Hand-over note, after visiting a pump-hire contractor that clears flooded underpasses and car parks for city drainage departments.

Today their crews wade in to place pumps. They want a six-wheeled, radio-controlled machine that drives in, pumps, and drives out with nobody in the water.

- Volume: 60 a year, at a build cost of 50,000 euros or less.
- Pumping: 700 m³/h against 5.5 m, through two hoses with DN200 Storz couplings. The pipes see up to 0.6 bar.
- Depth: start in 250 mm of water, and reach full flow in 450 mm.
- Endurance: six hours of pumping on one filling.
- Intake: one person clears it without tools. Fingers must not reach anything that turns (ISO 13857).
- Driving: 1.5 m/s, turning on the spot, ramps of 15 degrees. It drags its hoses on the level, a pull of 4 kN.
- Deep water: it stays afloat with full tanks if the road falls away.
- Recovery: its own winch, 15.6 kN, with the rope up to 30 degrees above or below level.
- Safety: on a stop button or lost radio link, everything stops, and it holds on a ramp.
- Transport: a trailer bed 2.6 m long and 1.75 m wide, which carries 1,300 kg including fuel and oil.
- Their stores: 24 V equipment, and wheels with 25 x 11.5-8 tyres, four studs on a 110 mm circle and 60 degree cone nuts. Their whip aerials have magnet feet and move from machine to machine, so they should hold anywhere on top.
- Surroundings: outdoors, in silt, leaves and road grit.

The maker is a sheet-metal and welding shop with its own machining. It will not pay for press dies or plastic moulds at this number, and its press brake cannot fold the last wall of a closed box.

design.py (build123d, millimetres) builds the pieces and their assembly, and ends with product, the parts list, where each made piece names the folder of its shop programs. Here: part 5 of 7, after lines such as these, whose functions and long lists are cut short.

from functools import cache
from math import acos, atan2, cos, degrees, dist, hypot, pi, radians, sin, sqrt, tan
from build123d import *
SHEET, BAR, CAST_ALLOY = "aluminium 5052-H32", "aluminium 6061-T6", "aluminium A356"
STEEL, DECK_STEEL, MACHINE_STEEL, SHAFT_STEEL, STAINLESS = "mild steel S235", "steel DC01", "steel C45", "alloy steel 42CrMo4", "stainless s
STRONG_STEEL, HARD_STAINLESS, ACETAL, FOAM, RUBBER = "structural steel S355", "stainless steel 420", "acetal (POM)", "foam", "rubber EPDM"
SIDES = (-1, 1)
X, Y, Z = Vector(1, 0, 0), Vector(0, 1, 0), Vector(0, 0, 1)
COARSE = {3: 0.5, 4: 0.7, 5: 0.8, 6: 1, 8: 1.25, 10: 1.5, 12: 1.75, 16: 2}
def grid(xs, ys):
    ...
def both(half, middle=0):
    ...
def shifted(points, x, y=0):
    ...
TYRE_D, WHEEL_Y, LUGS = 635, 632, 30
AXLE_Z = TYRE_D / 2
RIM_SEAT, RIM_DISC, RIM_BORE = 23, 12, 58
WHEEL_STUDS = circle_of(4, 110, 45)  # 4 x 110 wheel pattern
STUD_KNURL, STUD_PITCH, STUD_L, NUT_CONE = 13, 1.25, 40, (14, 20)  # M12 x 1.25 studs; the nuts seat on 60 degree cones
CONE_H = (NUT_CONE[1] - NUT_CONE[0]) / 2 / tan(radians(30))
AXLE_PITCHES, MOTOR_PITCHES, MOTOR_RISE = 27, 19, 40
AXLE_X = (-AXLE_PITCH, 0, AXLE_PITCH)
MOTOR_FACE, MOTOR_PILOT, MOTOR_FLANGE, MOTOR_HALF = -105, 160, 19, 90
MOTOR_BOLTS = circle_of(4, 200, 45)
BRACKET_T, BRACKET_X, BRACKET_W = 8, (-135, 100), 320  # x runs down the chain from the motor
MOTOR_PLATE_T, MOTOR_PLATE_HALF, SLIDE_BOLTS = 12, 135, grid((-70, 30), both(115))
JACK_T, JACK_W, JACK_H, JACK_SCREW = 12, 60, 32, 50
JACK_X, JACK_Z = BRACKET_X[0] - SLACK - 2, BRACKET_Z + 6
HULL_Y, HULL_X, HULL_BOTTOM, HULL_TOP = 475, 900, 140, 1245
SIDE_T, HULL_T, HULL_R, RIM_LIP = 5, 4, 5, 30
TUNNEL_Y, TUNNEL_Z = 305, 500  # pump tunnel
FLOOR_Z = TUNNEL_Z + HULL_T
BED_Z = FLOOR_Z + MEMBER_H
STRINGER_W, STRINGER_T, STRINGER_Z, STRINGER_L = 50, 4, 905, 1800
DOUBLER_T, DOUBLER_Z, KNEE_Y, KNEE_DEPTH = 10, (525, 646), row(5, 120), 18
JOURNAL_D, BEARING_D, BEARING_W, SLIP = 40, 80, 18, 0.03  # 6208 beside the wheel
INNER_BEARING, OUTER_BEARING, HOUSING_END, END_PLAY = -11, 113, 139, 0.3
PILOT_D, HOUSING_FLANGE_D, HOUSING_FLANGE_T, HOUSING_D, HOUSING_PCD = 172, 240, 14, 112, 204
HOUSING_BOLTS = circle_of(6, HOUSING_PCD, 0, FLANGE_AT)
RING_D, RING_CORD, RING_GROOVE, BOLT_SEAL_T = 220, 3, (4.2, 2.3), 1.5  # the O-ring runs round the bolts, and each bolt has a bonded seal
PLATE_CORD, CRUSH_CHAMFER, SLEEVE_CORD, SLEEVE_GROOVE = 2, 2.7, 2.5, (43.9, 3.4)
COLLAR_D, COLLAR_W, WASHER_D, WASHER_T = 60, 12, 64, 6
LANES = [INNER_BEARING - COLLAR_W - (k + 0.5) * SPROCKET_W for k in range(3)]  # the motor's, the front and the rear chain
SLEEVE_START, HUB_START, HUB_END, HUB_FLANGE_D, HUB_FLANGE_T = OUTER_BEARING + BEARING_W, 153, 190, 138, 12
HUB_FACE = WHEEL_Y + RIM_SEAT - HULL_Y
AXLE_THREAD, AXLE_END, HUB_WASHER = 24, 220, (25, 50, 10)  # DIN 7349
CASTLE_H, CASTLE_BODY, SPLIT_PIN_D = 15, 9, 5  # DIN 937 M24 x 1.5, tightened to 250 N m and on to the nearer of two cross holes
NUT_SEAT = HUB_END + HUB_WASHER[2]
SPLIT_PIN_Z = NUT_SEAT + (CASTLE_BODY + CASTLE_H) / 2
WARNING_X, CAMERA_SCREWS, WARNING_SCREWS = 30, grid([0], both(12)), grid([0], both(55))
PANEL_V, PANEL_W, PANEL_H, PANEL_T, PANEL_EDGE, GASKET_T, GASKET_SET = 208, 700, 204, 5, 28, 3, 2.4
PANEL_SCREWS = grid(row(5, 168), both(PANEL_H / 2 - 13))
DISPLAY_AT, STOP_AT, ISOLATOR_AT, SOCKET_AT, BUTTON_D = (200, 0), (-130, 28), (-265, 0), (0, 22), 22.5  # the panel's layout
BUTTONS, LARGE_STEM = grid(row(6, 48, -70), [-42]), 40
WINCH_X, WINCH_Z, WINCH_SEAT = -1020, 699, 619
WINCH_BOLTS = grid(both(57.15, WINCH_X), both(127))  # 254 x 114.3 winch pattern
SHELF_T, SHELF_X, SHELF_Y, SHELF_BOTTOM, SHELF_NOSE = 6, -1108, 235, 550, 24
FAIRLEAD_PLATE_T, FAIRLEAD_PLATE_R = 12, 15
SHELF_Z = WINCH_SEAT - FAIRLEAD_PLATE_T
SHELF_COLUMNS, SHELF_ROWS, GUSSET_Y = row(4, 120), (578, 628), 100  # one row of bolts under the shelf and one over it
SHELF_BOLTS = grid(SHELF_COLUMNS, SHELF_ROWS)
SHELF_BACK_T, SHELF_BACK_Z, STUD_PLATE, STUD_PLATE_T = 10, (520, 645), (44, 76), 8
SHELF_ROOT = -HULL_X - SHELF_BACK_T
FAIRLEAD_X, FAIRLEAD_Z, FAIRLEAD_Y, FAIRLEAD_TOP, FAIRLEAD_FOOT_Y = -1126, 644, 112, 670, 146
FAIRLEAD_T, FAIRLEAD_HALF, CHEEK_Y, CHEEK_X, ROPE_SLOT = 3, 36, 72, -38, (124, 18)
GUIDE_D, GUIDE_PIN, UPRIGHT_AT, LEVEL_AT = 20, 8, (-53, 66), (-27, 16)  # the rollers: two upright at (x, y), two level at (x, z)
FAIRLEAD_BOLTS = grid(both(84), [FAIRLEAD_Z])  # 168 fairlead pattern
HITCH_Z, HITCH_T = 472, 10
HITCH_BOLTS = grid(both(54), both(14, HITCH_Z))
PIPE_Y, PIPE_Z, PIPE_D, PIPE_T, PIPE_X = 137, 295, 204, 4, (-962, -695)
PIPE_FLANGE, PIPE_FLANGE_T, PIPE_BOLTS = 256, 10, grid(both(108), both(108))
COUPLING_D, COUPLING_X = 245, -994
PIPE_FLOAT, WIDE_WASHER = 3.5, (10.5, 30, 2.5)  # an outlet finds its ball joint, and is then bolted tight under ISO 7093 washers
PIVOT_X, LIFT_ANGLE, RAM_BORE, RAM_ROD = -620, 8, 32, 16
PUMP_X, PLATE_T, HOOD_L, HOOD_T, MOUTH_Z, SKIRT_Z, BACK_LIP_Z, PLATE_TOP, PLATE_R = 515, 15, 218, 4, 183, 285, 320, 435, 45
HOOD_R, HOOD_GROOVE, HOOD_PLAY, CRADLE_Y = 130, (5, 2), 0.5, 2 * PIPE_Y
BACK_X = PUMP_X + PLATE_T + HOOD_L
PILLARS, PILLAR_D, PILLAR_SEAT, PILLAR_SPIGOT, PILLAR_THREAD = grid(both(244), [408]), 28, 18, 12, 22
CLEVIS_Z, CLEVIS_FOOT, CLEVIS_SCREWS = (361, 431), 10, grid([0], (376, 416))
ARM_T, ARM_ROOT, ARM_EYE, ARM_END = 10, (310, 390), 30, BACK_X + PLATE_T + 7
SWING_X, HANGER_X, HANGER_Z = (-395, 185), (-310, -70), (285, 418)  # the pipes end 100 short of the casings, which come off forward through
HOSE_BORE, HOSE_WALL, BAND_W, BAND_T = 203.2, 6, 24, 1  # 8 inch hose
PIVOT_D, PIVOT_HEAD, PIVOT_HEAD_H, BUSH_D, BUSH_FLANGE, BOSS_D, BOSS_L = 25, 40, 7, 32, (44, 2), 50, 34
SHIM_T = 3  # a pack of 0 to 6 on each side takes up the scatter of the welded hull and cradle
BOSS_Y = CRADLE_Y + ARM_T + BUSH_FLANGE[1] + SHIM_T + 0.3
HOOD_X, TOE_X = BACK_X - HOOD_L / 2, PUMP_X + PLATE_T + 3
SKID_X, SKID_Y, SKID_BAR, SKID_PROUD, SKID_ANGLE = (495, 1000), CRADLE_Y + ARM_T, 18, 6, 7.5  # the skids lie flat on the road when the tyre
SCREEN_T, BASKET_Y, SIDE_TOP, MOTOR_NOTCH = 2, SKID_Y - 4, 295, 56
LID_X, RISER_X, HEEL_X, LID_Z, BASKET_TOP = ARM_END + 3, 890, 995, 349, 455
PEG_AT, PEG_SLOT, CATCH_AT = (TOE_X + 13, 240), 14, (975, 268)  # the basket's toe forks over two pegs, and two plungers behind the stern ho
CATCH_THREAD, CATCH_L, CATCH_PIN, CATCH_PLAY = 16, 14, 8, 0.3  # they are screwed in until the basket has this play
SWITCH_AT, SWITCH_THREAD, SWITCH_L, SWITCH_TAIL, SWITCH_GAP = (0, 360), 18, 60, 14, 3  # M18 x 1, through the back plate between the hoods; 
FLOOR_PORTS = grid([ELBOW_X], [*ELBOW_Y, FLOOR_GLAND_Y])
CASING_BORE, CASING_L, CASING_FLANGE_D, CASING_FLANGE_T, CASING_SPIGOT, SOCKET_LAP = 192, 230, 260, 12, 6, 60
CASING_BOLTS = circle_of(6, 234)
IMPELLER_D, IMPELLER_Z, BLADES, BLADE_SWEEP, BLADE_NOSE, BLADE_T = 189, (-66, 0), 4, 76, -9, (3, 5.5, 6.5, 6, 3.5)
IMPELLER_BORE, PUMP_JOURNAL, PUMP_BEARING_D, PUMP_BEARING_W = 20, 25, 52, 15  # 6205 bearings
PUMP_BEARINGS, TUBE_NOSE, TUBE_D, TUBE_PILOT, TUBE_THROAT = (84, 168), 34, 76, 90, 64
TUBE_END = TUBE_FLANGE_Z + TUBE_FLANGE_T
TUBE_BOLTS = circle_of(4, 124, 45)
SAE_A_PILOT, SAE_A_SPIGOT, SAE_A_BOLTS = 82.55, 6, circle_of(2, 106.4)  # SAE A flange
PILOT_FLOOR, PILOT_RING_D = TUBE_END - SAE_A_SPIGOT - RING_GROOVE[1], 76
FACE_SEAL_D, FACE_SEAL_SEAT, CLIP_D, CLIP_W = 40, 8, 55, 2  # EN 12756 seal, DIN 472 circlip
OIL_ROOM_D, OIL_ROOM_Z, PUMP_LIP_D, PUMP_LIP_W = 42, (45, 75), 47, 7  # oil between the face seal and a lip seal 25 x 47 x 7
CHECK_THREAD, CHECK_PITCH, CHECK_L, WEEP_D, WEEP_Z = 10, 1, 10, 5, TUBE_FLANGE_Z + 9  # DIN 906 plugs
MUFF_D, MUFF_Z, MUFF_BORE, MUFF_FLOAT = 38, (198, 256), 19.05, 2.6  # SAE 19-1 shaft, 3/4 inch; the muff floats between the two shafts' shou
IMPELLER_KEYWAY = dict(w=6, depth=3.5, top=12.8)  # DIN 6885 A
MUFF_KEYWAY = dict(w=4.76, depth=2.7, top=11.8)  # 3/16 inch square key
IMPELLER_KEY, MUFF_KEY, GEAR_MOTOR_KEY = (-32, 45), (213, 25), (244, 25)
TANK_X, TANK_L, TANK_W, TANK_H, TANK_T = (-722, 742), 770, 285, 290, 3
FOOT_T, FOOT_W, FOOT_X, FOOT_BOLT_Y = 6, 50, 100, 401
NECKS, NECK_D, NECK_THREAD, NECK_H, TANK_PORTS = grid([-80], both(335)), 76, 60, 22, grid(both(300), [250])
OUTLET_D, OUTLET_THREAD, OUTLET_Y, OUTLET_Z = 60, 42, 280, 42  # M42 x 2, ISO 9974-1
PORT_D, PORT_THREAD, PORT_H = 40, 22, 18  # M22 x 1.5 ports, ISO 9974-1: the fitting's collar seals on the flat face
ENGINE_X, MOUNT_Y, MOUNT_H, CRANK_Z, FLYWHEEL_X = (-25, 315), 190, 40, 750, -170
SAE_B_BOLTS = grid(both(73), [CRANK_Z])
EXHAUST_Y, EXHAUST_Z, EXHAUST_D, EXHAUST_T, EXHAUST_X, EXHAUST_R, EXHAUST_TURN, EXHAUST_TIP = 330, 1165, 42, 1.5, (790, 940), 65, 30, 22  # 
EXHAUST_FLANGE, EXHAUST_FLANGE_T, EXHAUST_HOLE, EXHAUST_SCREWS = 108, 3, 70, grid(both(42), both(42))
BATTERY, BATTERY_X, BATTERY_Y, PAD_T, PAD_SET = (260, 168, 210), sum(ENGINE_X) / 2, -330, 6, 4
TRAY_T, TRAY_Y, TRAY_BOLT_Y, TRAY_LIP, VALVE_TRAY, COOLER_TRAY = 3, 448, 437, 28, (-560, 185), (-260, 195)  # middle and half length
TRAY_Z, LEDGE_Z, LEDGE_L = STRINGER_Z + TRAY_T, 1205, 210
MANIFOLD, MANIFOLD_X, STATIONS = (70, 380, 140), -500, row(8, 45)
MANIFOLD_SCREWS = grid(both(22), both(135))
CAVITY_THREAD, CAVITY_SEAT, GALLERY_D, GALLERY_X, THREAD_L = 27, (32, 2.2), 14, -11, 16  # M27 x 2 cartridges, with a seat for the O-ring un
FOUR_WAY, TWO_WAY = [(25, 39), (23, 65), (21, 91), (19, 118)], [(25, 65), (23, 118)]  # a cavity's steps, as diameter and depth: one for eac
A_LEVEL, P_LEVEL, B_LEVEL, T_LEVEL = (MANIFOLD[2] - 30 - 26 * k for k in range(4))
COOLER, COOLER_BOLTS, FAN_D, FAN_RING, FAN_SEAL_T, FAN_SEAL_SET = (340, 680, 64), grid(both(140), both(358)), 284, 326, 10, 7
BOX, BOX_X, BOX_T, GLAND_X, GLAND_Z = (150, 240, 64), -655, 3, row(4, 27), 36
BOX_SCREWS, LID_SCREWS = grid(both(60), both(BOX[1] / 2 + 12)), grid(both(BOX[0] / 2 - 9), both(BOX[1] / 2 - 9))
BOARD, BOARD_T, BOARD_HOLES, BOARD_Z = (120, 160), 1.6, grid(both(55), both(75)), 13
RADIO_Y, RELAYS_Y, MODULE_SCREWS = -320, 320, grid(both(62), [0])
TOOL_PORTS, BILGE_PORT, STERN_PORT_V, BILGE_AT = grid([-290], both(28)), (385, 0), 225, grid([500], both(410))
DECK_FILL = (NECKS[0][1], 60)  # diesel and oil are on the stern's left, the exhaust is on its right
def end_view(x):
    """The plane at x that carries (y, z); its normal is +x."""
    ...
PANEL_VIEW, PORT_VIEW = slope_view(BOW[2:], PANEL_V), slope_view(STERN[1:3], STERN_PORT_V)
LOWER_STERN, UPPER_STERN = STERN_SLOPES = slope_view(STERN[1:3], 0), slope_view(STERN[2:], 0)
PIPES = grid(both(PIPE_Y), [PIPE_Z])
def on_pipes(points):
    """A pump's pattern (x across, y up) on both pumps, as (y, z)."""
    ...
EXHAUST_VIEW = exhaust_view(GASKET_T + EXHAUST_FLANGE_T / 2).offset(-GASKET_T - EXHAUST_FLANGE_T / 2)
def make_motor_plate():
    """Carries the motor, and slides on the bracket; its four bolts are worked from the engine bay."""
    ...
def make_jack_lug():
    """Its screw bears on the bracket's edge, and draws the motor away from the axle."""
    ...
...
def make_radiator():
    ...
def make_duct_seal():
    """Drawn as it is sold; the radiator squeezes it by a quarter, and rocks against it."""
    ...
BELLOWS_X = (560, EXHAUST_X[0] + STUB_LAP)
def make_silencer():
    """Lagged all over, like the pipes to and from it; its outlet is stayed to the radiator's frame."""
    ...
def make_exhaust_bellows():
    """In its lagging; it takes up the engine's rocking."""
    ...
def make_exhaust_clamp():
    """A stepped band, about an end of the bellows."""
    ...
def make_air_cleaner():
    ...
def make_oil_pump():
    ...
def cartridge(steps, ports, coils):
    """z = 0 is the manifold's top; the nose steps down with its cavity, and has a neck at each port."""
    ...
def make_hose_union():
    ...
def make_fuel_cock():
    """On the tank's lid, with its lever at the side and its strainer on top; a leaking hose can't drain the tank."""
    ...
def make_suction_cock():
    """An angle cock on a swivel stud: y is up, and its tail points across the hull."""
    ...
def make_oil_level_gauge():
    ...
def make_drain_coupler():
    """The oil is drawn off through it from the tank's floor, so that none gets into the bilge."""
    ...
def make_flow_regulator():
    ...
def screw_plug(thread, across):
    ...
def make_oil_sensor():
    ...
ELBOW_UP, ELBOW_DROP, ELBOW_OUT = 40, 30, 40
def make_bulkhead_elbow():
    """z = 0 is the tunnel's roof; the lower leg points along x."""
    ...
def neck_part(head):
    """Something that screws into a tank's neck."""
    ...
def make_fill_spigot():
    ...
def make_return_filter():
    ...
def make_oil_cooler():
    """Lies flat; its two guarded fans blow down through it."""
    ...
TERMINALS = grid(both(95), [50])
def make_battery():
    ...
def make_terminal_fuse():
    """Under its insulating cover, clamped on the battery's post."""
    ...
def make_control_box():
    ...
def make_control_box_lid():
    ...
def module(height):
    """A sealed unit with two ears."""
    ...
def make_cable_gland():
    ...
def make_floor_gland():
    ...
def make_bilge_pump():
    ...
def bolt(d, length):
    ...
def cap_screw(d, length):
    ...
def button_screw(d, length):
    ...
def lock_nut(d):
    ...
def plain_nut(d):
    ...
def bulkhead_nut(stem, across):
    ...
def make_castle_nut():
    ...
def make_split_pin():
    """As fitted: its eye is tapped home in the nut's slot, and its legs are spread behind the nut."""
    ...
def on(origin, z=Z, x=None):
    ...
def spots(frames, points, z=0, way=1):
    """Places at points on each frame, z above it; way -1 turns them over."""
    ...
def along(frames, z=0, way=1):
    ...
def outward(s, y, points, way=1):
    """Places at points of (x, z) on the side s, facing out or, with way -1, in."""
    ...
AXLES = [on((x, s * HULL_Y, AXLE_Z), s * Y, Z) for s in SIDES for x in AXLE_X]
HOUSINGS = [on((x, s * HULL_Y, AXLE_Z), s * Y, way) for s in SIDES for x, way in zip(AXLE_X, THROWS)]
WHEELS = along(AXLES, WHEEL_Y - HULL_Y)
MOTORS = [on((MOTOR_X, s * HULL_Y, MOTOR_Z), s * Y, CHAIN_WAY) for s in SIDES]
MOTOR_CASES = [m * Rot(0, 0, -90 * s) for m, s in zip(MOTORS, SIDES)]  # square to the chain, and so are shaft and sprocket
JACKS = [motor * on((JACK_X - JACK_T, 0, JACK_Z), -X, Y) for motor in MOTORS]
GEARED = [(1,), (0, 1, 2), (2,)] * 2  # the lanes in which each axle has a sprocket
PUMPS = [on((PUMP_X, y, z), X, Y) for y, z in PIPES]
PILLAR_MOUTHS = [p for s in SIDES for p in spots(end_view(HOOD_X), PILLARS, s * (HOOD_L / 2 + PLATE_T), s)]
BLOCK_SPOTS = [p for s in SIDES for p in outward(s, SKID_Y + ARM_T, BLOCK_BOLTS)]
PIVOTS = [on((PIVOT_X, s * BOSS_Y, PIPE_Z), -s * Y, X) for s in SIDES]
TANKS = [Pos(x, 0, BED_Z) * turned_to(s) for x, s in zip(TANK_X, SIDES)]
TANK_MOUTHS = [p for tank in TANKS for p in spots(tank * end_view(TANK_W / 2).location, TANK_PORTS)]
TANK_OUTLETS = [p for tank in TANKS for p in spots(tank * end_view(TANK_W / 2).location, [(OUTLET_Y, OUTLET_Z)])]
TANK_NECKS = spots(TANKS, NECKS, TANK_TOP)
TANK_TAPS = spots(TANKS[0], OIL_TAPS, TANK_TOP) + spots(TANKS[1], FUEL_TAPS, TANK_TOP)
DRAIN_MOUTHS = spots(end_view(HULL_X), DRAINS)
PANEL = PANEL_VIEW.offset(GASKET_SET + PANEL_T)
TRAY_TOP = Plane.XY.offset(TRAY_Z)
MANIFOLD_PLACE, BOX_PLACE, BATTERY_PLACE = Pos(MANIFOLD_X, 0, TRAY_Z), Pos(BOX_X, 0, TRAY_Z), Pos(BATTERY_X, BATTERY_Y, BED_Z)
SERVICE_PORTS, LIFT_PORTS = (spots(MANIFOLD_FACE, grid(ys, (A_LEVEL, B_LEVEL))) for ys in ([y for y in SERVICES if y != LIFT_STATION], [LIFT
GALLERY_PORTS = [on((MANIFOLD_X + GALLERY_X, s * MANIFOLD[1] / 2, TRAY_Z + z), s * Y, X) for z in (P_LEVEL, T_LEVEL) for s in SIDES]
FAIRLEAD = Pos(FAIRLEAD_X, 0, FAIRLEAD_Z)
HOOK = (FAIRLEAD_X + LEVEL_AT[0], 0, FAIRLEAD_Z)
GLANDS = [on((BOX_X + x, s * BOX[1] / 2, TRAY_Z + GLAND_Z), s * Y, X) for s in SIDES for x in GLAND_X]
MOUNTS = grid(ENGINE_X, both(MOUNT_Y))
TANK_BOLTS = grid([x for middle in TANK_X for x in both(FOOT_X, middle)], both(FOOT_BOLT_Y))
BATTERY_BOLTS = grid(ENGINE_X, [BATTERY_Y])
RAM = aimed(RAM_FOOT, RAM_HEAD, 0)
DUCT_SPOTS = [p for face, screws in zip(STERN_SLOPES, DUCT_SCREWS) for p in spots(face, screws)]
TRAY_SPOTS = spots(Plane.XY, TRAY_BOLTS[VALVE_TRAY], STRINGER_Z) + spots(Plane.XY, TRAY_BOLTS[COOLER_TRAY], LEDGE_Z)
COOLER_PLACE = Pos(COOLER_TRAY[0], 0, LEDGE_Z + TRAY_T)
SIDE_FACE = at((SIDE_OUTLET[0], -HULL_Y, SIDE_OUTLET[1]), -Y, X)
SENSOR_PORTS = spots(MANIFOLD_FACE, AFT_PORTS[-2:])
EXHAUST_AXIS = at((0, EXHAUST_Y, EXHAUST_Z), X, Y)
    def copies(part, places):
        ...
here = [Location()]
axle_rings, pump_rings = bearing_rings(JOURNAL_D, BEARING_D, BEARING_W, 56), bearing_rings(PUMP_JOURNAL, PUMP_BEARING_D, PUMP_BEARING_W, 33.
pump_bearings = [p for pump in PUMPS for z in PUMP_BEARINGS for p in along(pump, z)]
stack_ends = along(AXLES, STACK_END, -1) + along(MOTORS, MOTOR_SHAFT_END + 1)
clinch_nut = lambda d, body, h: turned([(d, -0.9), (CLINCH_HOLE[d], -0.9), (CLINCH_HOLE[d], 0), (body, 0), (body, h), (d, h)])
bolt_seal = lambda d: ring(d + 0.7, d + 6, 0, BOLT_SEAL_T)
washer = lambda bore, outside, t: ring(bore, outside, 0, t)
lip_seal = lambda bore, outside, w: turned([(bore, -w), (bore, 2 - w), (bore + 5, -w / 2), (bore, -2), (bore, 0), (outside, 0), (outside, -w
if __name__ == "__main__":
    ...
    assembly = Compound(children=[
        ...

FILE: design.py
        *copies(bolt_seal(10), spots(HOUSINGS, HOUSING_BOLTS, HOUSING_FLANGE_T)),  # Housing bolt seal
        *copies(bolt(10, 35), spots(HOUSINGS, HOUSING_BOLTS, HOUSING_FLANGE_T + BOLT_SEAL_T)),  # Housing bolt, thread lock
        *copies(make_wheel_hub(), AXLES),  # Wheel hub
        *copies(make_wheel_stud(), spots(AXLES, WHEEL_STUDS, HUB_FACE - HUB_FLANGE_T, -1)),  # Wheel stud
        *copies(washer(*HUB_WASHER), along(AXLES, HUB_END)),  # Hub washer
        *copies(make_castle_nut(), along(AXLES, NUT_SEAT)),  # Castle nut
        *copies(make_split_pin(), [p * Rot(0, 90, 0) for p in along(AXLES, SPLIT_PIN_Z)]),  # Split pin
        *copies(make_rim(), WHEELS),  # Rim
        *copies(make_tyre(), [on((x, s * WHEEL_Y, AXLE_Z), Y, Z) for s in SIDES for x in AXLE_X]),  # Tyre
        *copies(make_wheel_nut(), spots(WHEELS, WHEEL_STUDS, RIM_SEAT + RIM_DISC)),  # Wheel nut
        *copies(make_thrust_collar(), along(AXLES, INNER_BEARING - COLLAR_W)),  # Thrust collar
        *copies(make_sprocket(), [axle * Pos(0, 0, LANES[k]) for axle, lanes in zip(AXLES, GEARED) for k in lanes]),  # Sprocket
        *copies(make_motor_sprocket(), along(MOTOR_CASES, LANES[0])),  # Motor sprocket
        *copies(make_chain_spacer(), [axle * Pos(0, 0, z) for axle, lanes in zip(AXLES, GEARED) for k, z in enumerate(LANES) if k not in lanes]),  # Chain spacer
        *copies(make_end_washer(), stack_ends),  # End washer
        *copies(bolt(12, 30), along(stack_ends, WASHER_T)),  # End bolt, thread lock
        *copies(make_drive_motor(), MOTOR_CASES),  # Drive motor

        *copies(make_drive_motor_shaft(), MOTOR_CASES),  # Drive motor shaft
        *copies(make_motor_plate(), MOTORS),  # Motor plate
        *copies(make_jack_lug(), MOTORS),  # Jack lug
        *copies(bolt(12, 30), spots(MOTORS, MOTOR_BOLTS, MOTOR_FACE - MOTOR_FLANGE, -1)),  # Motor bolt, thread lock
        *copies(ring(13, 24, 0, 2.5), spots(MOTORS, SLIDE_BOLTS, MOTOR_FACE, -1)),  # Motor washer
        *copies(bolt(12, 35), spots(MOTORS, SLIDE_BOLTS, MOTOR_FACE - 2.5, -1)),  # Slide bolt, thread lock
        *copies(bolt(10, JACK_SCREW), along(JACKS, JACK_SCREW - JACK_T - BRACKET_X[0] + JACK_X)),  # Jack screw
        *copies(plain_nut(10), JACKS),  # Jack screw lock nut
        *copies(chain(MOTOR_PITCHES), along(MOTORS, LANES[0])),  # Motor chain
        *copies(chain(AXLE_PITCHES), [on((x, s * (HULL_Y + z), AXLE_Z), Y, X) for s in SIDES for x, z in zip(AXLE_X, LANES[1:])]),  # Axle chain

        *copies(make_pump_plate(), [Pos(PUMP_X, 0, 0)]),  # Pump plate
        *copies(make_back_plate(), [Pos(BACK_X, 0, 0)]),  # Back plate
        *copies(make_pump_pillar(), spots(end_view(HOOD_X), PILLARS)),  # Pump pillar
        *copies(washer(*WIDE_WASHER), PILLAR_MOUTHS),  # Pillar washer
        *copies(bolt(10, 25), along(PILLAR_MOUTHS, WIDE_WASHER[2])),  # Pillar bolt, thread lock
        *copies(make_intake_hood(), [Pos(HOOD_X, y, SKIRT_Z) for y in both(PIPE_Y)]),  # Intake hood
        *copies(make_cradle_arm(), [Pos(0, y, 0) for y in both(CRADLE_Y + ARM_T / 2)]),  # Cradle arm
        *copies(make_ram_clevis(), here),  # Ram clevis
        *copies(cap_screw(10, 25), spots(end_view(PUMP_X), CLEVIS_SCREWS, -CLEVIS_FOOT, -1)),  # Clevis screw, thread lock
        *copies(washer(8.4, 16, 1.6), BLOCK_SPOTS),  # Block washer
        *copies(bolt(8, 35), along(BLOCK_SPOTS, 1.6)),  # Block bolt, thread lock
        *copies(make_cradle_skid(), [Pos(0, y, 0) for y in (-SKID_Y - ARM_T, SKID_Y)]),  # Cradle skid
        *copies(make_pipe_hanger(), [Pos(x, 0, 0) for x in HANGER_X]),  # Pipe hanger
        *copies(make_swing_pipe(), spots(end_view(0), PIPES)),  # Swing pipe
        *copies(ring(HOSE_BORE, SLEEVE_D, *SLEEVE_X), spots(end_view(0), PIPES)),  # Pump hose
        *copies(make_hose_clamp(), [p for pump in PUMPS for x in BAND_X for p in along(pump, x - PUMP_X)]),  # Hose clamp
        *copies(make_intake_screen(), here),  # Intake screen
        *copies(make_screen_lid(), here),  # Screen lid
        *copies(make_screen_side(), [Pos(0, y, 0) for y in (-BASKET_Y - SCREEN_T, BASKET_Y)]),  # Screen side
        *copies(make_basket_plunger(), [p for s in SIDES for p in outward(s, BASKET_Y + SCREEN_T + CATCH_PLAY + CATCH_L, [CATCH_AT])]),  # Basket plunger, thread lock
        *copies(cap_screw(8, 10), [p for s in SIDES for p in outward(s, SKID_Y, [PEG_AT], -1)]),  # Basket peg, thread lock
        *copies(make_switch_tab(), here),  # Switch tab
        *copies(make_basket_switch(), [on((LID_X - SWITCH_GAP, *SWITCH_AT), X, Y)]),  # Basket switch, thread lock
        *copies(make_pivot_bush(), along(PIVOTS, BOSS_Y - CRADLE_Y - ARM_T)),  # Pivot bush
        *copies(washer(PIVOT_D, 35, SHIM_T), PIVOTS),  # Pivot shim
        *copies(make_pivot_pin(), PIVOTS),  # Pivot pin, thread lock
        *copies(make_ram_barrel(), [RAM]),  # Lift cylinder barrel
        *copies(piston(RAM_BORE, RAM_ROD, 44, RAM_L, RAM_EYE), [RAM]),  # Lift cylinder rod
        *copies(make_pump_casing(), PUMPS),  # Pump casing
        *copies(bolt(8, 25), spots(PUMPS, CASING_BOLTS, -CASING_FLANGE_T, -1)),  # Casing bolt, thread lock
        *copies(make_bearing_tube(), PUMPS),  # Bearing tube
        *copies(bolt(10, 35), spots(PUMPS, TUBE_BOLTS, TUBE_END)),  # Tube bolt, thread lock
        *copies(make_pump_shaft(), PUMPS),  # Pump shaft
        *copies(pump_rings[0], pump_bearings),  # Pump bearing inner ring
        *copies(pump_rings[1], pump_bearings),  # Pump bearing outer ring
        *copies(make_circlip(), along(PUMPS, CLIP_Z)),  # Circlip
        *copies(ring(PUMP_JOURNAL + 1, FACE_SEAL_D + SLIP, TUBE_NOSE, TUBE_NOSE + FACE_SEAL_SEAT), PUMPS),  # Face seal seat
        *copies(make_seal_head(), PUMPS),  # Face seal head
        *copies(lip_seal(PUMP_JOURNAL, PUMP_LIP_D, PUMP_LIP_W), along(PUMPS, OIL_ROOM_Z[1], -1)),  # Pump lip seal
        *copies(make_check_plug(), [pump * port.location for pump in PUMPS for port in (*OIL_ROOM_PORTS, WEEP_PORT)]),  # Check plug
        *copies(make_impeller(), PUMPS),  # Impeller
        *copies(parallel_key(IMPELLER_KEY, IMPELLER_KEYWAY, IMPELLER_BORE), PUMPS),  # Impeller key
        *copies(ring(17, 30, 0, 3), along(PUMPS, IMPELLER_Z[0], -1)),  # Impeller washer
        *copies(lock_nut(16), along(PUMPS, IMPELLER_Z[0] - 3, -1)),  # Impeller nut
        *copies(make_muff_coupling(), PUMPS),  # Muff coupling
        *copies(parallel_key((0, MUFF_KEY[1]), MUFF_KEYWAY, MUFF_BORE), [p for pump in PUMPS for key in (MUFF_KEY, GEAR_MOTOR_KEY) for p in along(pump, key[0])]),  # Coupling key
        *copies(make_pump_motor(), PUMPS),  # Pump motor
        *copies(make_pump_motor_shaft(), PUMPS),  # Pump motor shaft
        *copies(o_ring(PILOT_RING_D, RING_CORD), along(PUMPS, PILOT_FLOOR + RING_GROOVE[1] / 2)),  # Pump motor O-ring
        *copies(cap_screw(10, 30), spots(PUMPS, SAE_A_BOLTS, TUBE_END + 12)),  # Pump motor screw, thread lock
        *copies(make_swivel_socket(), spots(end_view(PIVOT_X), PIPES)),  # Swivel socket
        *copies(make_swivel_ball(), spots(end_view(PIVOT_X), PIPES)),  # Swivel ball
        *copies(make_discharge_pipe(), spots(end_view(0), PIPES)),  # Discharge pipe
        *copies(make_pipe_flange(), spots(end_view(-HULL_X), PIPES)),  # Pipe flange
        *copies(make_hose_coupling(), spots(end_view(COUPLING_X), PIPES, 0, -1)),  # Hose coupling
        *copies(washer(*WIDE_WASHER), spots(end_view(-HULL_X), on_pipes(PIPE_BOLTS), -PIPE_FLANGE_T, -1)),  # Bow washer
        *copies(bolt(10, 30), spots(end_view(-HULL_X), on_pipes(PIPE_BOLTS), -PIPE_FLANGE_T - WIDE_WASHER[2], -1)),  # Bow bolt, thread lock
        *copies(bolt(10, 40), spots(end_view(-HULL_X), HITCH_BOLTS, -HITCH_T, -1)),  # Hitch bolt
        *copies(lock_nut(10), spots(end_view(-HULL_X), HITCH_BOLTS, HULL_T + DOUBLER_T)),  # Bow nut

        *copies(make_tow_jaw(), [Pos(-HULL_X, 0, HITCH_Z) * Rot(0, 0, 180)]),  # Tow jaw
        *copies(make_winch_shelf(), here),  # Winch shelf
        *copies(make_shelf_gusset(), [Pos(0, y, 0) for y in both(GUSSET_Y)]),  # Shelf gusset
        *copies(make_shelf_back(), here),  # Shelf back
        *copies(make_stud_plate(), [Pos(HULL_T + DOUBLER_T - HULL_X, y, 0) for y in SHELF_COLUMNS]),  # Stud plate
        *copies(bolt(12, 55), spots(end_view(-HULL_X), SHELF_BOLTS, HULL_T + DOUBLER_T + STUD_PLATE_T)),  # Shelf bolt
        *copies(washer(13, 24, 2.5), spots(end_view(SHELF_ROOT), SHELF_BOLTS, 0, -1)),  # Shelf washer
        *copies(lock_nut(12), spots(end_view(SHELF_ROOT), SHELF_BOLTS, -2.5, -1)),  # Shelf nut
        *copies(make_fairlead_plate(), here),  # Fairlead plate
        *copies(make_winch_frame(), [Pos(WINCH_X, 0, WINCH_Z)]),  # Winch frame
        *copies(make_winch_drum(), [on((WINCH_X, 0, WINCH_Z), Y, X)]),  # Winch drum
        *copies(bolt(10, 35), spots(Plane.XY, WINCH_BOLTS, SHELF_Z - SHELF_T, -1)),  # Winch bolt, thread lock
        *copies(make_fairlead(), [FAIRLEAD]),  # Roller fairlead
        *copies(fairlead_roller(FAIRLEAD_HALF), spots(FAIRLEAD, grid(UPRIGHT_AT[:1], both(UPRIGHT_AT[1])))),  # Upright fairlead roller
        *copies(fairlead_roller(CHEEK_Y), [FAIRLEAD * on((LEVEL_AT[0], 0, z), Y, X) for z in both(LEVEL_AT[1])]),  # Level fairlead roller
        *copies(cap_screw(8, 30), spots(end_view(FAIRLEAD_X), FAIRLEAD_BOLTS, -FAIRLEAD_T, -1)),  # Fairlead bolt
        *copies(lock_nut(8), spots(end_view(FAIRLEAD_X), FAIRLEAD_BOLTS, FAIRLEAD_PLATE_T)),  # Fairlead nut
        *copies(make_hook(), [Pos(HOOK)]),  # Hook

        *copies(make_panel_gasket(), along(PANEL_VIEW, (GASKET_T + GASKET_SET) / 2)),  # Panel gasket
        *copies(make_control_panel(), along(PANEL)),  # Control panel
        *copies(button_screw(6, 16), spots(PANEL, PANEL_SCREWS)),  # Panel screw, thread lock
        *copies(make_display(), spots(PANEL, [DISPLAY_AT])),  # Display
        *copies(make_stop_button(), spots(PANEL, [STOP_AT])),  # Emergency stop button
        *copies(make_isolator(), spots(PANEL, [ISOLATOR_AT])),  # Battery isolator
        *copies(make_winch_socket(), spots(PANEL, [SOCKET_AT])),  # Winch socket
        *copies(make_push_button(), spots(PANEL, BUTTONS)),  # Push button
        *copies(make_tool_coupler(), spots(PORT_VIEW, TOOL_PORTS)),  # Tool coupler
        *copies(make_bilge_outlet(), along(SIDE_FACE) + spots(PORT_VIEW, [BILGE_PORT])),  # Bilge outlet
        *copies(make_deck_fill(), spots(UPPER_STERN, [DECK_FILL])),  # Deck fill
        *copies(make_bulkhead_elbow(), spots(Plane.XY, FLOOR_PORTS[:-1], TUNNEL_Z)),  # Bulkhead elbow
        *copies(make_floor_gland(), spots(Plane.XY, FLOOR_PORTS[-1:], TUNNEL_Z, -1)),  # Floor gland
        *copies(bulkhead_nut(PORT_THREAD, 30), spots(PANEL, PANEL_PORTS, -PANEL_T, -1) + spots(PORT_VIEW, [*TOOL_PORTS, BILGE_PORT], -HULL_T, -1) + along(SIDE_FACE, -SIDE_T, -1) + spots(Plane.XY, FLOOR_PORTS, FLOOR_Z)),  # Bulkhead nut
        *copies(bulkhead_nut(LARGE_STEM, 50), spots(PANEL, POWER_PORTS, -PANEL_T, -1) + spots(UPPER_STERN, [DECK_FILL], -HULL_T, -1)),  # Large bulkhead nut
        *copies(make_bilge_pump(), spots(Plane.XY, BILGE_AT, HULL_BOTTOM + HULL_T)),  # Bilge pump

        *copies(make_tank_tub(), TANKS),  # Tank tub
        *copies(make_tank_front(), TANKS),  # Tank front
        *copies(make_tank_lid(), along(TANKS[0], TANK_TOP)),  # Tank lid
        *copies(make_fuel_tank_lid(), along(TANKS[1], TANK_TOP)),  # Fuel tank lid
        *copies(make_tank_baffle(), spots(TANKS, grid([0], both(TANK_L / 6)))),  # Tank baffle
        *copies(make_tank_foot(), spots(TANKS, grid(both(FOOT_X), [0]))),  # Tank foot
        *copies(make_tank_neck(), TANK_NECKS),  # Tank neck
        *copies(neck_part([(80, 0), (80, 24, 4), (0, 24)]), along(TANK_NECKS[1], NECK_H)),  # Filler cap
        *copies(make_fill_spigot(), along(TANK_NECKS[3], NECK_H)),  # Fill spigot
        *copies(make_return_filter(), along(TANK_NECKS[0], NECK_H)),  # Return filter
        *copies(turned([(0, -270), (20, -270), (20, -16), (NECK_THREAD, -16), (NECK_THREAD, 0), (72, 0), (72, 14, 3), (0, 14)]), along(TANK_NECKS[2], NECK_H)),  # Fuel level sensor
        *copies(bolt(10, 25), spots(Plane.XY, TANK_BOLTS + BATTERY_BOLTS, BED_Z + FOOT_T)),  # Bed bolt, thread lock
        *copies(lock_nut(10), spots(Plane.XY, MOUNTS, BED_Z + MOUNT_H + 10)),  # Engine nut
        *copies(turned([(0, -20), (10, -20), (10, 0), (50, 0), (50, 3), (42, MOUNT_H / 2), (50, MOUNT_H - 3), (50, MOUNT_H), (10, MOUNT_H), (10, MOUNT_H + 25), (0, MOUNT_H + 25)]), spots(Plane.XY, MOUNTS, BED_Z)),  # Engine mount
        *copies(make_engine(), here),  # Engine
        *copies(make_radiator(), here),  # Radiator
        *copies(make_air_duct(), here),  # Air duct
        *copies(make_duct_front(), here),  # Duct front
        *copies(make_duct_floor(), here),  # Duct floor
        *copies(make_duct_frame(), here),  # Duct frame
        *copies(make_duct_gasket(), here),  # Duct gasket
        *copies(make_duct_seal(), here),  # Duct seal
        *copies(clinch_nut(6, 11, 4), along(DUCT_SPOTS, -HULL_T - DUCT_OFF, -1)),  # Duct clinch nut
        *copies(button_screw(6, 16), DUCT_SPOTS),  # Duct screw, thread lock
        *copies(make_silencer(), here),  # Silencer
        *copies(make_air_cleaner(), here),  # Air cleaner
        *copies(make_tail_pipe(), [Pos(0, EXHAUST_Y, EXHAUST_Z) * Rot(90, 0, 0)]),  # Tail pipe
        *copies(make_exhaust_bellows(), along(EXHAUST_AXIS)),  # Exhaust bellows
        *copies(make_exhaust_clamp(), [on((x, EXHAUST_Y, EXHAUST_Z), s * X, s * Y) for x, s in zip(BELLOWS_X, SIDES)]),  # Exhaust clamp
        *copies(exhaust_plate(GASKET_T, (EXHAUST_HOLE + 2, EXHAUST_HOLE)), along(EXHAUST_VIEW)),  # Exhaust gasket
        *copies(make_exhaust_flange(), along(EXHAUST_VIEW, GASKET_T)),  # Exhaust flange
        *copies(bolt(6, 16), spots(EXHAUST_VIEW, EXHAUST_SCREWS, GASKET_T + EXHAUST_FLANGE_T)),  # Exhaust bolt, thread lock
        *copies(make_oil_pump(), here),  # Oil pump
        *copies(bolt(12, 35), spots(end_view(FLYWHEEL_X), SAE_B_BOLTS, -14, -1)),  # Oil pump bolt, thread lock
        *copies(make_battery_tray(), [BATTERY_PLACE]),  # Battery tray
        *copies(make_battery(), along(BATTERY_PLACE, TRAY_T)),  # Battery
        *copies(make_battery_strap(), along(BATTERY_PLACE)),  # Battery strap
        *copies(make_battery_pad(), along(BATTERY_PLACE, TRAY_T + BATTERY[2] + PAD_SET - PAD_T)),  # Battery pad
        *copies(make_terminal_fuse(), spots(BATTERY_PLACE, TERMINALS[:1], TRAY_T + BATTERY[2])),  # Terminal fuse
        *copies(make_valve_tray(), here),  # Valve tray
        *copies(make_cooler_tray(), here),  # Cooler tray
        *copies(bolt(6, 16), along(TRAY_SPOTS, TRAY_T)),  # Tray bolt, thread lock
        *copies(clinch_nut(6, 11, 4), along(TRAY_SPOTS, -STRINGER_T, -1)),  # Tray clinch nut
        *copies(make_valve_manifold(), [MANIFOLD_PLACE]),  # Valve manifold
        *copies(bolt(8, 16), spots(MANIFOLD_PLACE, MANIFOLD_SCREWS, -TRAY_T, -1)),  # Manifold bolt, thread lock
        *copies(cartridge(FOUR_WAY, (A_LEVEL, P_LEVEL, B_LEVEL, T_LEVEL), [(12, 54), (57, 99)]), spots(MANIFOLD_PLACE, grid([0], SERVICES), MANIFOLD[2])),  # Solenoid valve
        *copies(cartridge(TWO_WAY, (P_LEVEL, T_LEVEL), [(12, 85)]), spots(MANIFOLD_PLACE, grid([0], RELIEF_STATIONS), MANIFOLD[2])),  # Relief valve
        *copies(make_oil_sensor(), SENSOR_PORTS),  # Oil sensor
        *copies(make_flow_regulator(), LIFT_PORTS),  # Flow regulator
        *copies(make_hose_union(), SERVICE_PORTS + GALLERY_PORTS[:3] + along(TANK_MOUTHS[:3], PORT_H)),  # Hose union
        *copies(make_suction_cock(), along(TANK_OUTLETS[0], PORT_H)),  # Suction union
        *copies(make_drain_coupler(), along(TANK_TAPS[0], PORT_H)),  # Oil drain coupler
        *copies(make_oil_level_gauge(), along(TANK_TAPS[1], PORT_H)),  # Oil level sensor
        *copies(make_fuel_cock(), along(TANK_TAPS[2], PORT_H)),  # Fuel union
        *copies(screw_plug(OUTLET_THREAD, 50), along(TANK_OUTLETS[1], PORT_H)),  # Sump plug
        *copies(screw_plug(PORT_THREAD, 27), GALLERY_PORTS[3:] + along(TANK_MOUTHS[3:] + DRAIN_MOUTHS, PORT_H)),  # Screw plug
        *copies(make_oil_cooler(), [COOLER_PLACE]),  # Oil cooler
        *copies(bolt(8, 20), spots(COOLER_PLACE, COOLER_BOLTS, 4)),  # Cooler bolt
        *copies(lock_nut(8), spots(COOLER_PLACE, COOLER_BOLTS, -TRAY_T, -1)),  # Cooler nut
        *copies(make_control_box(), [BOX_PLACE]),  # Control box
        *copies(make_controller_board(), along(BOX_PLACE, BOARD_Z)),  # Controller board
        *copies(button_screw(3, 8), spots(BOX_PLACE, BOARD_HOLES, BOARD_Z + BOARD_T)),  # Board screw, thread lock
        *copies(make_control_box_lid(), along(BOX_PLACE, BOX[2])),  # Control box lid
        *copies(button_screw(4, 16), spots(BOX_PLACE, LID_SCREWS, BOX[2] + 4)),  # Lid screw
        *copies(make_cable_gland(), GLANDS),  # Cable gland

        *copies(module(45), [Pos(BOX_X, RADIO_Y, TRAY_Z)]),  # Radio receiver
        *copies(module(70), [Pos(BOX_X, RELAYS_Y, TRAY_Z)]),  # Relay and fuse box
        *copies(button_screw(5, 12), spots(TRAY_TOP, MODULE_HOLES, BOX_T)),  # Module screw, thread lock
        *copies(clinch_nut(5, 8.7, 2), spots(TRAY_TOP, MODULE_HOLES, -TRAY_T, -1)),  # Module clinch nut
    ])

    # ------------------------------------------------------------ Pieces
    WHITE, BLACK = "#f1f0e8 paint", "black paint"

    def made(material, finish, *names, **more):
        return {name: {"folder": name.partition(",")[0].lower().replace(" ", "_"), "material": material, "finish": finish, **more} for name in names}

    def thread(male, d, start, end, pitch=None):
        ends = [[0, 0, p] if isinstance(p, (int, float)) else list(p) for p in (start, end)]
        return {"male": male, "d": d, "pitch": pitch or COARSE[d], "from": ends[0], "to": ends[1]}

    def bought(what, material, finish, grams, *threads, **more):
        return {"bought": what, "material": material, "finish": finish, "grams": grams, **({"threads": list(threads)} if threads else {}), **more}

    def standard(table):
        return {name: {"bought": what, "finish": "stainless steel"} for what, names in table.items() for name in names}

    def tapped(d, points, z0, z1):
        return [thread(False, d, (*p, z0), (*p, z1)) for p in points]

    STEM, PORT_MALE, NECK_MALE = thread(True, PORT_THREAD, 0, -24, 1.5), thread(True, PORT_THREAD, 0, -12, 1.5), thread(True, NECK_THREAD, 0, -16, 2)
    CARTRIDGE, OUTLET_MALE, THICK_STEM = thread(True, CAVITY_THREAD, -CAVITY_SEAT[1], 2 - THREAD_L, 2), thread(True, OUTLET_THREAD, 0, -12, 2), thread(True, LARGE_STEM, 0, -24, 1.5)
    DRIVE_MOTOR = "hydraulic orbital motor 500 cm3, 1080 N m at 160 bar, with 17-tooth splined shaft, spring-applied brake 1500 N m, counterbalance valve and speed encoder"
    PUMP_MOTOR = "hydraulic gear motor 22 cm3, 45 N m at 150 bar, 2000 rpm, SAE A with 3/4 inch keyed shaft, with speed encoder"
    CYLINDER = "hydraulic cylinder 32/16 with holding valve, port reliefs of 120 bar to lift and 30 bar to lower, and position encoder"
    WINCH = "winch 15.6 kN: DC motor 24 V 1100 W, planetary gear 150:1, with load brake, drum encoder and 12 m of rope"
    ENGINE = "three-cylinder turbo diesel power pack 35 kW at 2800 rpm, CAN, with radiator, lagged manifold and silencer, air cleaner, 24 V starter and 24 V 55 A alternator"
    WHEEL, SEAL = "wheel: tyre 25 x 11.5-8 on alloy rim, 4 x 110 with cone seats", "mechanical face seal 25, silicon carbide, EN 12756"
    BALL_BEARING, ROLLER_BEARING = "ball bearing 6208-2RS", "cylindrical roller bearing NJ1010"
    SWIVEL, ROLLER_FAIRLEAD = "ball joint for pipes DN200, 15 degrees, push-fit ends with seals", "roller fairlead, 168 bolt centres"
    GAS_SPRING, LATCH = "gas spring 600 N with eyes, locking at full stroke, stainless", "adjustable toggle latch, stainless"
    WARNING, SPOT_LAMP = "red LED warning lamp 24 V 12 W IP67", "red LED spot lamp 24 V 5 W IP67"

    pieces = {
        **made(SHEET, WHITE, "Hull floor", "Left hull side", "Right hull side", "Bow plate", "Stern plate", "Axle rail", "Motor bracket", "Bow doubler", "Bow knee", "Hitch backer", "Tunnel knee", "Pivot doubler",
               "Lifting eye", "Hinge lug", "Ram lug", "Ram beam", "Strut lug",
               "Left float face", "Right float face", "Left float band", "Right float band", "Left step bevel", "Right step bevel", "Float back", "Float rib",
               "Front hatch frame", "Rear hatch frame", "Front hatch hood", "Rear hatch hood", "Pipe flange"),
        **made(BAR, WHITE, "Cross member", "Stringer", "Cooler ledge", "Rim angle", "Pivot boss", "Float nut rail", "Discharge pipe"),
        **made(DECK_STEEL, WHITE, "Left deck side", "Right deck side", "Deck brow", "Deck tail", "Roof", "Roof wall", "Front roof cap", "Rear roof cap"),
        **made(STEEL, WHITE, "Deck long bar", "Deck sill", "Deck cross bar", "Hinge ear", "Strut tab", "Winch shelf", "Shelf gusset", "Shelf back"),
        **made(STEEL, BLACK, "Fairlead plate", "Motor plate", "Jack lug"),
        **made(SHEET, BLACK, "Control panel"),
        **made(FOAM, "black rubber", "Deck seal", "Battery pad", "Fan seal", "Front hatch gasket", "Rear hatch gasket"),
        **made(RUBBER, "black rubber", "Panel gasket", "Duct gasket"),
        **made(SHEET, "light grey paint", "Pump plate", "Back plate", "Intake hood", "Cradle arm", "Cradle skid", "Pipe hanger"),
        **made(BAR, "light grey paint", "Swing pipe"),
        **made(SHEET, "aluminium", "Tank tub", "Tank front", "Tank lid", "Fuel tank lid", "Tank baffle", "Tank foot",
               "Valve tray", "Cooler tray", "Battery tray", "Battery strap", "Air duct", "Duct front", "Duct floor", "Duct frame", "Deck ceiling"),
        **made(BAR, "aluminium", "Pump pillar", "Ram clevis", "Seal plate", "Bearing tube", "Valve manifold", "Port boss", "Outlet boss", "Tank neck"),
        **made(CAST_ALLOY, "light grey paint", "Pump casing", "Axle housing"),
        **made(SHAFT_STEEL, "zinc steel", "Axle shaft"),
        **made(MACHINE_STEEL, "zinc steel", "Wheel hub", "Chain spacer", "Muff coupling"),
        **made(MACHINE_STEEL, "blackened steel", "Sprocket", "Motor sprocket"),
        **made(STRONG_STEEL, "zinc steel", "End washer"),
        **made(STAINLESS, "stainless steel", "Clevis pin", "Stud plate", "Intake screen", "Screen lid", "Screen side", "Switch tab", "Impeller", "Pump shaft", "Tail pipe", "Exhaust flange"),
        **made(HARD_STAINLESS, "stainless steel", "Seal sleeve", "Thrust collar"),
        **made(STAINLESS, "stainless steel", "Pivot pin, thread lock", threads=[thread(True, 16, -3, 3 - BOSS_THREAD)]),
        **made(ACETAL, "black plastic", "Pivot bush"),
        **made("FR4", "green plastic", "Controller board"),
        **standard({
            "ISO4017 M6x16": ["Tray bolt, thread lock", "Exhaust bolt, thread lock"], "ISO4017 M8x16": ["Manifold bolt, thread lock"], "ISO4017 M8x20": ["Cooler bolt"], "ISO4017 M8x25": ["Casing bolt, thread lock"], "ISO4017 M8x35": ["Block bolt, thread lock"],
            "ISO4017 M10x25": ["Float bolt, thread lock", "Pillar bolt, thread lock", "Bed bolt, thread lock"], "ISO4017 M10x30": ["Bow bolt, thread lock"],
            "ISO4017 M10x35": ["Housing bolt, thread lock", "Tube bolt, thread lock", "Winch bolt, thread lock"], "ISO4017 M10x40": ["Hitch bolt"], "ISO4017 M10x50": ["Jack screw"],
            "ISO4017 M12x30": ["End bolt, thread lock", "Motor bolt, thread lock"], "ISO4017 M12x35": ["Oil pump bolt, thread lock", "Slide bolt, thread lock"], "ISO4017 M12x55": ["Shelf bolt"],
            "ISO4762 M6x25": ["Seal plate screw, thread lock"], "ISO4762 M10x25": ["Clevis screw, thread lock"], "ISO4762 M10x30": ["Pump motor screw, thread lock"], "ISO7380 M3x8": ["Board screw, thread lock"], "ISO7380 M4x16": ["Lid screw"],
            "ISO7380 M5x12": ["Latch screw, thread lock", "Roof screw, thread lock", "Ceiling screw, thread lock", "Module screw, thread lock"], "ISO4762 M8x30": ["Fairlead bolt"], "ISO4762 M8x10": ["Basket peg, thread lock"], "ISO7380 M6x16": ["Panel screw, thread lock", "Duct screw, thread lock"],
            "ISO7040 M5": ["Keeper nut"], "ISO7040 M8": ["Spot lamp nut", "Cooler nut", "Fairlead nut"], "ISO7040 M10": ["Bow nut", "Engine nut"], "ISO7040 M12": ["Shelf nut"], "ISO7040 M16": ["Impeller nut"],
            "ISO4032 M10": ["Jack screw lock nut"], "ISO7089 M8": ["Block washer"], "ISO7089 M12": ["Motor washer", "Shelf washer"], "ISO7089 M16": ["Impeller washer"], "DIN315 M5": ["Wing nut"], "DIN6799 12": ["Pin clip"],
            "CLINCH M5": ["Latch clinch nut", "Ceiling clinch nut", "Module clinch nut"], "CLINCH M6": ["Panel clinch nut", "Tray clinch nut", "Duct clinch nut", "Exhaust clinch nut"], "STUD M5x16": ["Hatch stud"],
            "BEARING 6205": ["Pump bearing inner ring", "Pump bearing outer ring"]}),
        **{f"{name} O-ring": {"bought": f"ORING {bore}x{cord}", "material": "rubber NBR"} for name, bore, cord in (
            ("Housing", RING_D, RING_CORD), ("Seal plate", BEARING_D, PLATE_CORD), ("Sleeve", JOURNAL_D, SLEEVE_CORD), ("Pump motor", PILOT_RING_D, RING_CORD))},
        **{f"{name} bolt seal": bought(f"bonded sealing washer M{d}, stainless with NBR lip", STAINLESS, "stainless steel", 1.5) for name, d in (("Housing", 10), ("Float", 10))},
        "Cable gland": {"bought": "GLAND M16", "finish": "black plastic"},
        "Axle bearing inner ring": bought(BALL_BEARING, "bearing steel 100Cr6", "steel", 130),
        "Axle bearing outer ring": bought(BALL_BEARING, "bearing steel 100Cr6", "steel", 240),
        "Roller bearing inner ring": bought(ROLLER_BEARING, "bearing steel 100Cr6", "steel", 90),
        "Roller bearing outer ring": bought(ROLLER_BEARING, "bearing steel 100Cr6", "steel", 180),
        **{name: bought(f"double-lip shaft seal {size}", "rubber NBR", "black rubber", grams) for name, size, grams in (("Lip seal", "55 x 72 x 8", 22), ("Inner lip seal", "60 x 72 x 8", 17), ("Pump lip seal", "25 x 47 x 7", 14))},
        "Check plug": bought("socket taper plug DIN 906 M10 x 1, with thread sealant", STAINLESS, "stainless steel", 4, thread(True, CHECK_THREAD, 0, 2 - CHECK_L, CHECK_PITCH)),
        **{f"{name} washer": bought("wide washer ISO 7093 M10", STAINLESS, "stainless steel", 12) for name in ("Bow", "Pillar")},
        "Pivot shim": bought("pack of shim rings DIN 988 25 x 35", STAINLESS, "stainless steel", 11),
        "Pump hose": bought("fabric-reinforced water hose 8 inch, 3 bar, 220 long", RUBBER, "black rubber", 1050),
        "Hose clamp": bought("bolt hose clamp 214 to 226, stainless", STAINLESS, "stainless steel", 190),
        "Basket plunger, thread lock": bought("spring indexing plunger M16 x 1.5 with 8 mm pin and rest position, stainless", STAINLESS, "stainless steel", 90, thread(True, CATCH_THREAD, 0, -CATCH_L, 1.5)),
        "Basket switch, thread lock": bought("fail-safe inductive safety sensor M18 x 1, two-channel, PL d, 24 V 1 W, IP68, stainless", STAINLESS, "stainless steel", 70, thread(True, SWITCH_THREAD, 0, SWITCH_TAIL - SWITCH_L, 1)),
        "Wheel stud": bought("knurled wheel stud M12 x 1.25 x 40, class 10.9, zinc flake", SHAFT_STEEL, "zinc steel", 50, thread(True, 12, -HUB_FLANGE_T, -STUD_L, STUD_PITCH)),
        "Wheel nut": bought("wheel nut M12 x 1.25 with 60 degree cone, class 10, zinc", MACHINE_STEEL, "zinc steel", 22, thread(False, 12, -CONE_H, 14, STUD_PITCH)),
        "Impeller key": bought("parallel key DIN 6885 A 6 x 6 x 45", STAINLESS, "steel", 12),
        "Coupling key": bought("parallel key 3/16 x 3/16 x 1 inch", MACHINE_STEEL, "steel", 4),
        "Hub washer": bought("heavy washer DIN 7349 M24, 25 x 50 x 10, 200 HV, zinc flake", MACHINE_STEEL, "zinc steel", 115),
        "Castle nut": bought("castle nut DIN 937 M24 x 1.5, zinc flake", MACHINE_STEEL, "zinc steel", 60, thread(False, AXLE_THREAD, 0, CASTLE_H, 1.5)),
        "Split pin": bought("split pin ISO 1234 5 x 45", STAINLESS, "stainless steel", 8, set=True),
        "Circlip": bought("circlip DIN 472 52 x 2", "spring steel", "blackened steel", 8, flexible=True),
        "Shoulder screw, thread lock": bought("shoulder screw ISO 7379 10 x 12 M8", STAINLESS, "stainless steel", 22, thread(True, 8, 0, -11)),
        **{f"{name} clinch nut": bought(f"self-clinching nut M{d}", STAINLESS, "stainless steel", grams, thread(False, d, -0.9, h)) for name, d, h, grams in (("Bed", 10, 6.7, 9), ("Bow", 10, 6.7, 9), ("Bracket", 12, 8.5, 15))},
        "Floor gland": bought("cable gland M22 x 1.5 IP68", STAINLESS, "stainless steel", 60, STEM),
        "Bulkhead nut": bought("locknut M22 x 1.5", STAINLESS, "stainless steel", 24, thread(False, PORT_THREAD, 0, 8, 1.5)),
        "Large bulkhead nut": bought("locknut M40 x 1.5", STAINLESS, "stainless steel", 57, thread(False, LARGE_STEM, 0, 8, 1.5)),
        "Rim": bought(WHEEL, CAST_ALLOY, "polished aluminium", 3400),
        "Tyre": bought(WHEEL, "rubber NR", "black rubber", 10500),
        "Motor chain": bought("O-ring roller chain ANSI 80, 78 kN, zinc flake, 56 links", MACHINE_STEEL, "zinc steel", 3900),
        "Axle chain": bought("O-ring roller chain ANSI 80, 78 kN, zinc flake, 72 links", MACHINE_STEEL, "zinc steel", 5000),
        "Drive motor": bought(DRIVE_MOTOR, "cast iron", "dark grey paint", 30000),
        "Drive motor shaft": bought(DRIVE_MOTOR, SHAFT_STEEL, "steel", 1700, thread(False, 12, MOTOR_SHAFT_END, MOTOR_SHAFT_END - END_THREAD)),
        "Pump motor": bought(PUMP_MOTOR, "cast iron", "dark grey paint", 6000),
        "Pump motor shaft": bought(PUMP_MOTOR, SHAFT_STEEL, "steel", 170),
        "Face seal seat": bought(SEAL, STAINLESS, "dark grey plastic", 25),
        "Face seal head": bought(SEAL, STAINLESS, "stainless steel", 80),
        "Lift cylinder barrel": bought(CYLINDER, MACHINE_STEEL, BLACK, 1900),
        "Lift cylinder rod": bought(CYLINDER, MACHINE_STEEL, "chrome", 450),
        "Swivel socket": bought(SWIVEL, CAST_ALLOY, "aluminium", 1700),
        "Swivel ball": bought(SWIVEL, CAST_ALLOY, "aluminium", 4300),
        "Hose coupling": bought("Storz coupling DN200 with weld socket", BAR, "polished aluminium", 1900),
        "Tow jaw": bought("tow jaw with pin, 20 kN", "cast steel", BLACK, 2700),
        "Winch frame": bought(WINCH, "aluminium A380", BLACK, 13500, *tapped(10, shifted(WINCH_BOLTS, -WINCH_X), WINCH_SEAT - WINCH_Z, WINCH_SEAT - WINCH_Z + 22)),
        "Winch drum": bought(WINCH, MACHINE_STEEL, "dark grey paint", 4500),
        "Roller fairlead": bought(ROLLER_FAIRLEAD, STEEL, BLACK, 510),
        "Upright fairlead roller": bought(ROLLER_FAIRLEAD, STEEL, "zinc steel", 170),
        "Level fairlead roller": bought(ROLLER_FAIRLEAD, STEEL, "zinc steel", 345),
        "Hook": bought("clevis slip hook 1/4 inch grade 70 with latch, on the rope's swaged thimble", MACHINE_STEEL, "#b9a56c paint", 260),
        "Gas spring tube": bought(GAS_SPRING, STAINLESS, BLACK, 380),
        "Gas spring rod": bought(GAS_SPRING, STAINLESS, "chrome", 400),
        "Toggle latch": bought(LATCH, STAINLESS, "stainless steel", 240),
        "Latch bail": bought(LATCH, STAINLESS, "stainless steel", 40),
        "Latch keeper": bought("keeper for a toggle latch, stainless", STAINLESS, "stainless steel", 30),
        **{f"{end} camera": bought(f"{end.lower()} vehicle camera 24 V 2 W IP68 on its foot", "aluminium A380", BLACK, 220, *tapped(5, CAMERA_SCREWS, 0, 12)) for end in ("Front", "Rear")},
        "Warning lamp": bought(WARNING, "aluminium A380", BLACK, 230, *tapped(5, WARNING_SCREWS, 0, 12)),
        "Warning lens": bought(WARNING, "PC", "#ff3030 plastic", 60),
        "Spot lamp": bought(SPOT_LAMP, "aluminium A380", BLACK, 80, thread(True, 8, 0, -14)),
        "Spot lens": bought(SPOT_LAMP, "PC", "#ff5050 plastic", 3),
        "Aerial": bought("whip antenna with magnet foot", STEEL, BLACK, 45),
        "Grommet": bought("grommet 10 x 16", RUBBER, "grey rubber", 3),
        "Drain bung": bought("expanding drain bung 25", RUBBER, "black rubber", 14),
        "Breather": bought("push-in membrane vent 12, IP67", RUBBER, "black rubber", 3),
        "Cable tie": bought("cable tie 4.8 mm", "PA6", "black plastic", 1, flexible=True),
        "Duct seal": bought("self-adhesive EPDM sponge strip 18 x 20", FOAM, "black rubber", 90),
        "Loom saddle": bought("adhesive cable saddle with tie", "PA6", "black plastic", 9),
        "Display": bought("CAN display 24 V 4 W IP66, 22 mm mounting", "PC", "black plastic", 420, STEM),
        "Emergency stop button": bought("emergency stop switch 24 V 16 A IP66, 22 mm", "PA6", "#c0281e plastic", 60, STEM),
        "Battery isolator": bought("battery isolator switch 24 V 275 A IP66, M40 stem", "PA6", "#c0281e plastic", 220, THICK_STEM),
        "Winch socket": bought("panel socket with plug, 2 x 24 V 125 A and six signal pins, IP67, M40 stem", "PA6", "#5a1a22 plastic", 260, THICK_STEM),
        "Push button": bought("push button switch 24 V 3 A IP67, 22 mm", STAINLESS, "stainless steel", 40, STEM),
        "Tool coupler": bought("flat-face quick coupler 1/2 inch, bulkhead", STAINLESS, "stainless steel", 330, STEM),
        "Bilge outlet": bought("skin fitting 19 mm", "PA6", "black plastic", 20, STEM),
        "Deck fill": bought("diesel deck fill for 38 mm hose with vented cap, M40 stem", STAINLESS, "stainless steel", 420, THICK_STEM),
        "Bilge pump": bought("bilge pump 24 V 30 W with float switch", "ABS", "#c0281e plastic", 400),
        "Bulkhead elbow": bought("hydraulic bulkhead elbow M22 x 1.5, with an O-ring in its collar", STAINLESS, "stainless steel", 210, thread(True, PORT_THREAD, 0, ELBOW_UP, 1.5)),
        "Hose union": bought("hydraulic hose union M22 x 1.5 with face seal, ISO 9974-2", STEEL, "zinc steel", 110, PORT_MALE),
        "Suction union": bought("angle suction cock DN32 with extension spindle and locking handle, swivel stud M42 x 2 with face seal, ISO 9974-2", STEEL, "zinc steel", 1100, OUTLET_MALE),
        "Sump plug": bought("screw plug M42 x 2 with face seal, ISO 9974-2", STEEL, "zinc steel", 290, OUTLET_MALE),
        "Oil drain coupler": bought("self-sealing drain coupler with dip tube, M22 x 1.5 with face seal", STEEL, "zinc steel", 380, PORT_MALE),
        "Oil level sensor": bought("oil level sensor with dial gauge, 24 V 1 W, CAN, M22 x 1.5 with face seal", STAINLESS, "stainless steel", 300, PORT_MALE),
        "Flow regulator": bought("pressure-compensated flow regulator 0.8 L/min with free return, 210 bar, M22 x 1.5 with face seal", STEEL, "zinc steel", 240, PORT_MALE),
        "Fuel union": bought("fuel cock with strainer bowl and pick-up tube, swivel stud M22 x 1.5 with face seal", STEEL, "zinc steel", 420, PORT_MALE),
        "Screw plug": bought("screw plug M22 x 1.5 with face seal, ISO 9974-2", STAINLESS, "stainless steel", 75, PORT_MALE),
        "Oil sensor": bought("oil pressure and temperature sensor 250 bar, 24 V 1 W, CAN, M22 x 1.5 with face seal", STAINLESS, "stainless steel", 150, PORT_MALE),
        "Fill spigot": bought("hose spigot 38, M60 x 2 with seal", BAR, "aluminium", 200, NECK_MALE),
        "Filler cap": bought("vented filler cap M60 x 2", "PA6", "black plastic", 110, NECK_MALE),
        "Return filter": bought("tank-top return filter 160 L/min, M60 x 2", "aluminium A380", "dark grey paint", 1500, NECK_MALE),
        "Fuel level sensor": bought("fuel level sensor M60 x 2", STAINLESS, "stainless steel", 350, NECK_MALE),
        "Engine mount": bought("anti-vibration mount 50 x 40, M10 studs", STEEL, "black rubber", 190, thread(True, 10, 0, -20), thread(True, 10, MOUNT_H, MOUNT_H + 25)),
        "Engine": bought(ENGINE, "cast iron", "#46525c paint", 155000, *(thread(False, 12, (FLYWHEEL_X, y, z), (FLYWHEEL_X + 26, y, z)) for y, z in SAE_B_BOLTS)),
        "Radiator": bought(ENGINE, "aluminium 3003-H14", BLACK, 13000),
        "Silencer": bought(ENGINE, STAINLESS, "stainless steel", 7500),
        "Exhaust bellows": bought("lagged exhaust bellows for 42 mm pipe, 270 long", STAINLESS, "stainless steel", 900),
        "Exhaust gasket": bought("heat-insulating mica gasket for an exhaust flange, 3 mm", "mica", "light grey plastic", 50),
        "Exhaust clamp": bought("stepped band clamp for exhaust pipes 48 and 42", STAINLESS, "stainless steel", 170),
        "Air cleaner": bought(ENGINE, "PP", "black plastic", 2500),
        "Oil pump": bought("tandem hydraulic gear pump 18 + 18 cm3, 210 bar, SAE B", "cast iron", "dark grey paint", 15000),
        "Solenoid valve": bought("proportional 4/3 cartridge solenoid valve 24 V 18 W, M27 x 2", STEEL, BLACK, 950, CARTRIDGE),
        "Relief valve": bought("proportional cartridge relief valve 190 bar, 24 V 18 W, open without current, M27 x 2", STEEL, BLACK, 700, CARTRIDGE),
        "Oil cooler": bought("oil cooler 18 kW at 40 K with two guarded fans, 24 V 220 W in all", "aluminium 3003-H14", BLACK, 16000),
        "Battery": bought("sealed lead battery 24 V 45 Ah", "PP", "dark grey plastic", 26000),
        "Terminal fuse": bought("battery terminal clamp with 150 A main fuse and insulating cover", "brass CW617N", "#b02018 plastic", 110),
        "Control box": bought("die-cast enclosure IP66 240 x 150 with pressure vent", "aluminium A380", "light grey paint", 800, *tapped(4, LID_SCREWS, BOX[2], BOX[2] - 14), *tapped(3, BOARD_HOLES, BOARD_Z, BOARD_Z - 9),
                              *(thread(False, 16, (x, s * BOX[1] / 2, GLAND_Z), (x, s * (BOX[1] / 2 - BOX_T), GLAND_Z), 1.5) for s in SIDES for x in GLAND_X)),
        "Control box lid": bought("lid with gasket for a die-cast enclosure 240 x 150", "aluminium A380", "light grey paint", 390),
        "Radio receiver": bought("radio receiver with two-channel stop relay (PL d) and video transmitter 24 V 8 W, CAN, IP66", "PA6", "#d8a018 plastic", 600),
        "Relay and fuse box": bought("sealed relay and fuse box 24 V, with two-channel safety relay 16 A (PL d)", "PA6", "black plastic", 900),
    }
    pieces["Pivot boss"]["threads"] = [thread(False, 16, 0, -BOSS_THREAD)]

    # ------------------------------------------------------------ Bodies and joins
    def some(name, *numbers):
        return [f"{name}-{k}" for k in numbers or (1,)]

    def lot(name, count, k=1):
        """The k-th lot of so many copies."""
        return some(name, *range(count * (k - 1) + 1, count * k + 1))

    def each(names, k=1):
        return [f"{name}-{k}" for name in names]

    def joined(how, these, those):
        """Pairs two lists; the shorter one is spread evenly over the longer."""
        return [[a, those[k * len(those) // len(these)], how] for k, a in enumerate(these)]

    HANDS = [(1, -1, "left"), (2, 1, "right")]
    AXLE_NAMES = [(3 * n + i - 2, s, f"{hand} {place} wheel") for n, s, hand in HANDS for i, place in enumerate(("front", "middle", "rear"))]

    def stack(k):
        """The sprockets and spacers of axle k, from the bearing inward."""
        sprockets, spacers = sum(map(len, GEARED[:k - 1])), sum(len(LANES) - len(g) for g in GEARED[:k - 1])
        return [f"Sprocket-{sprockets + sum(g <= lane for g in GEARED[k - 1])}" if lane in GEARED[k - 1] else f"Chain spacer-{spacers + sum(g not in GEARED[k - 1] for g in range(lane + 1))}" for lane in range(len(LANES))]

    def motor_stack(n):
        return [f"Motor sprocket-{n}", f"End washer-{6 + n}", f"End bolt, thread lock-{6 + n}"]

    DECK_SIDES, DECK_ENDS, ROOF_WALLS, ROOF_CAPS = each(["Left deck side", "Right deck side"]), each(["Deck brow", "Deck tail"]), lot("Roof wall", 2), each(["Front roof cap", "Rear roof cap"])
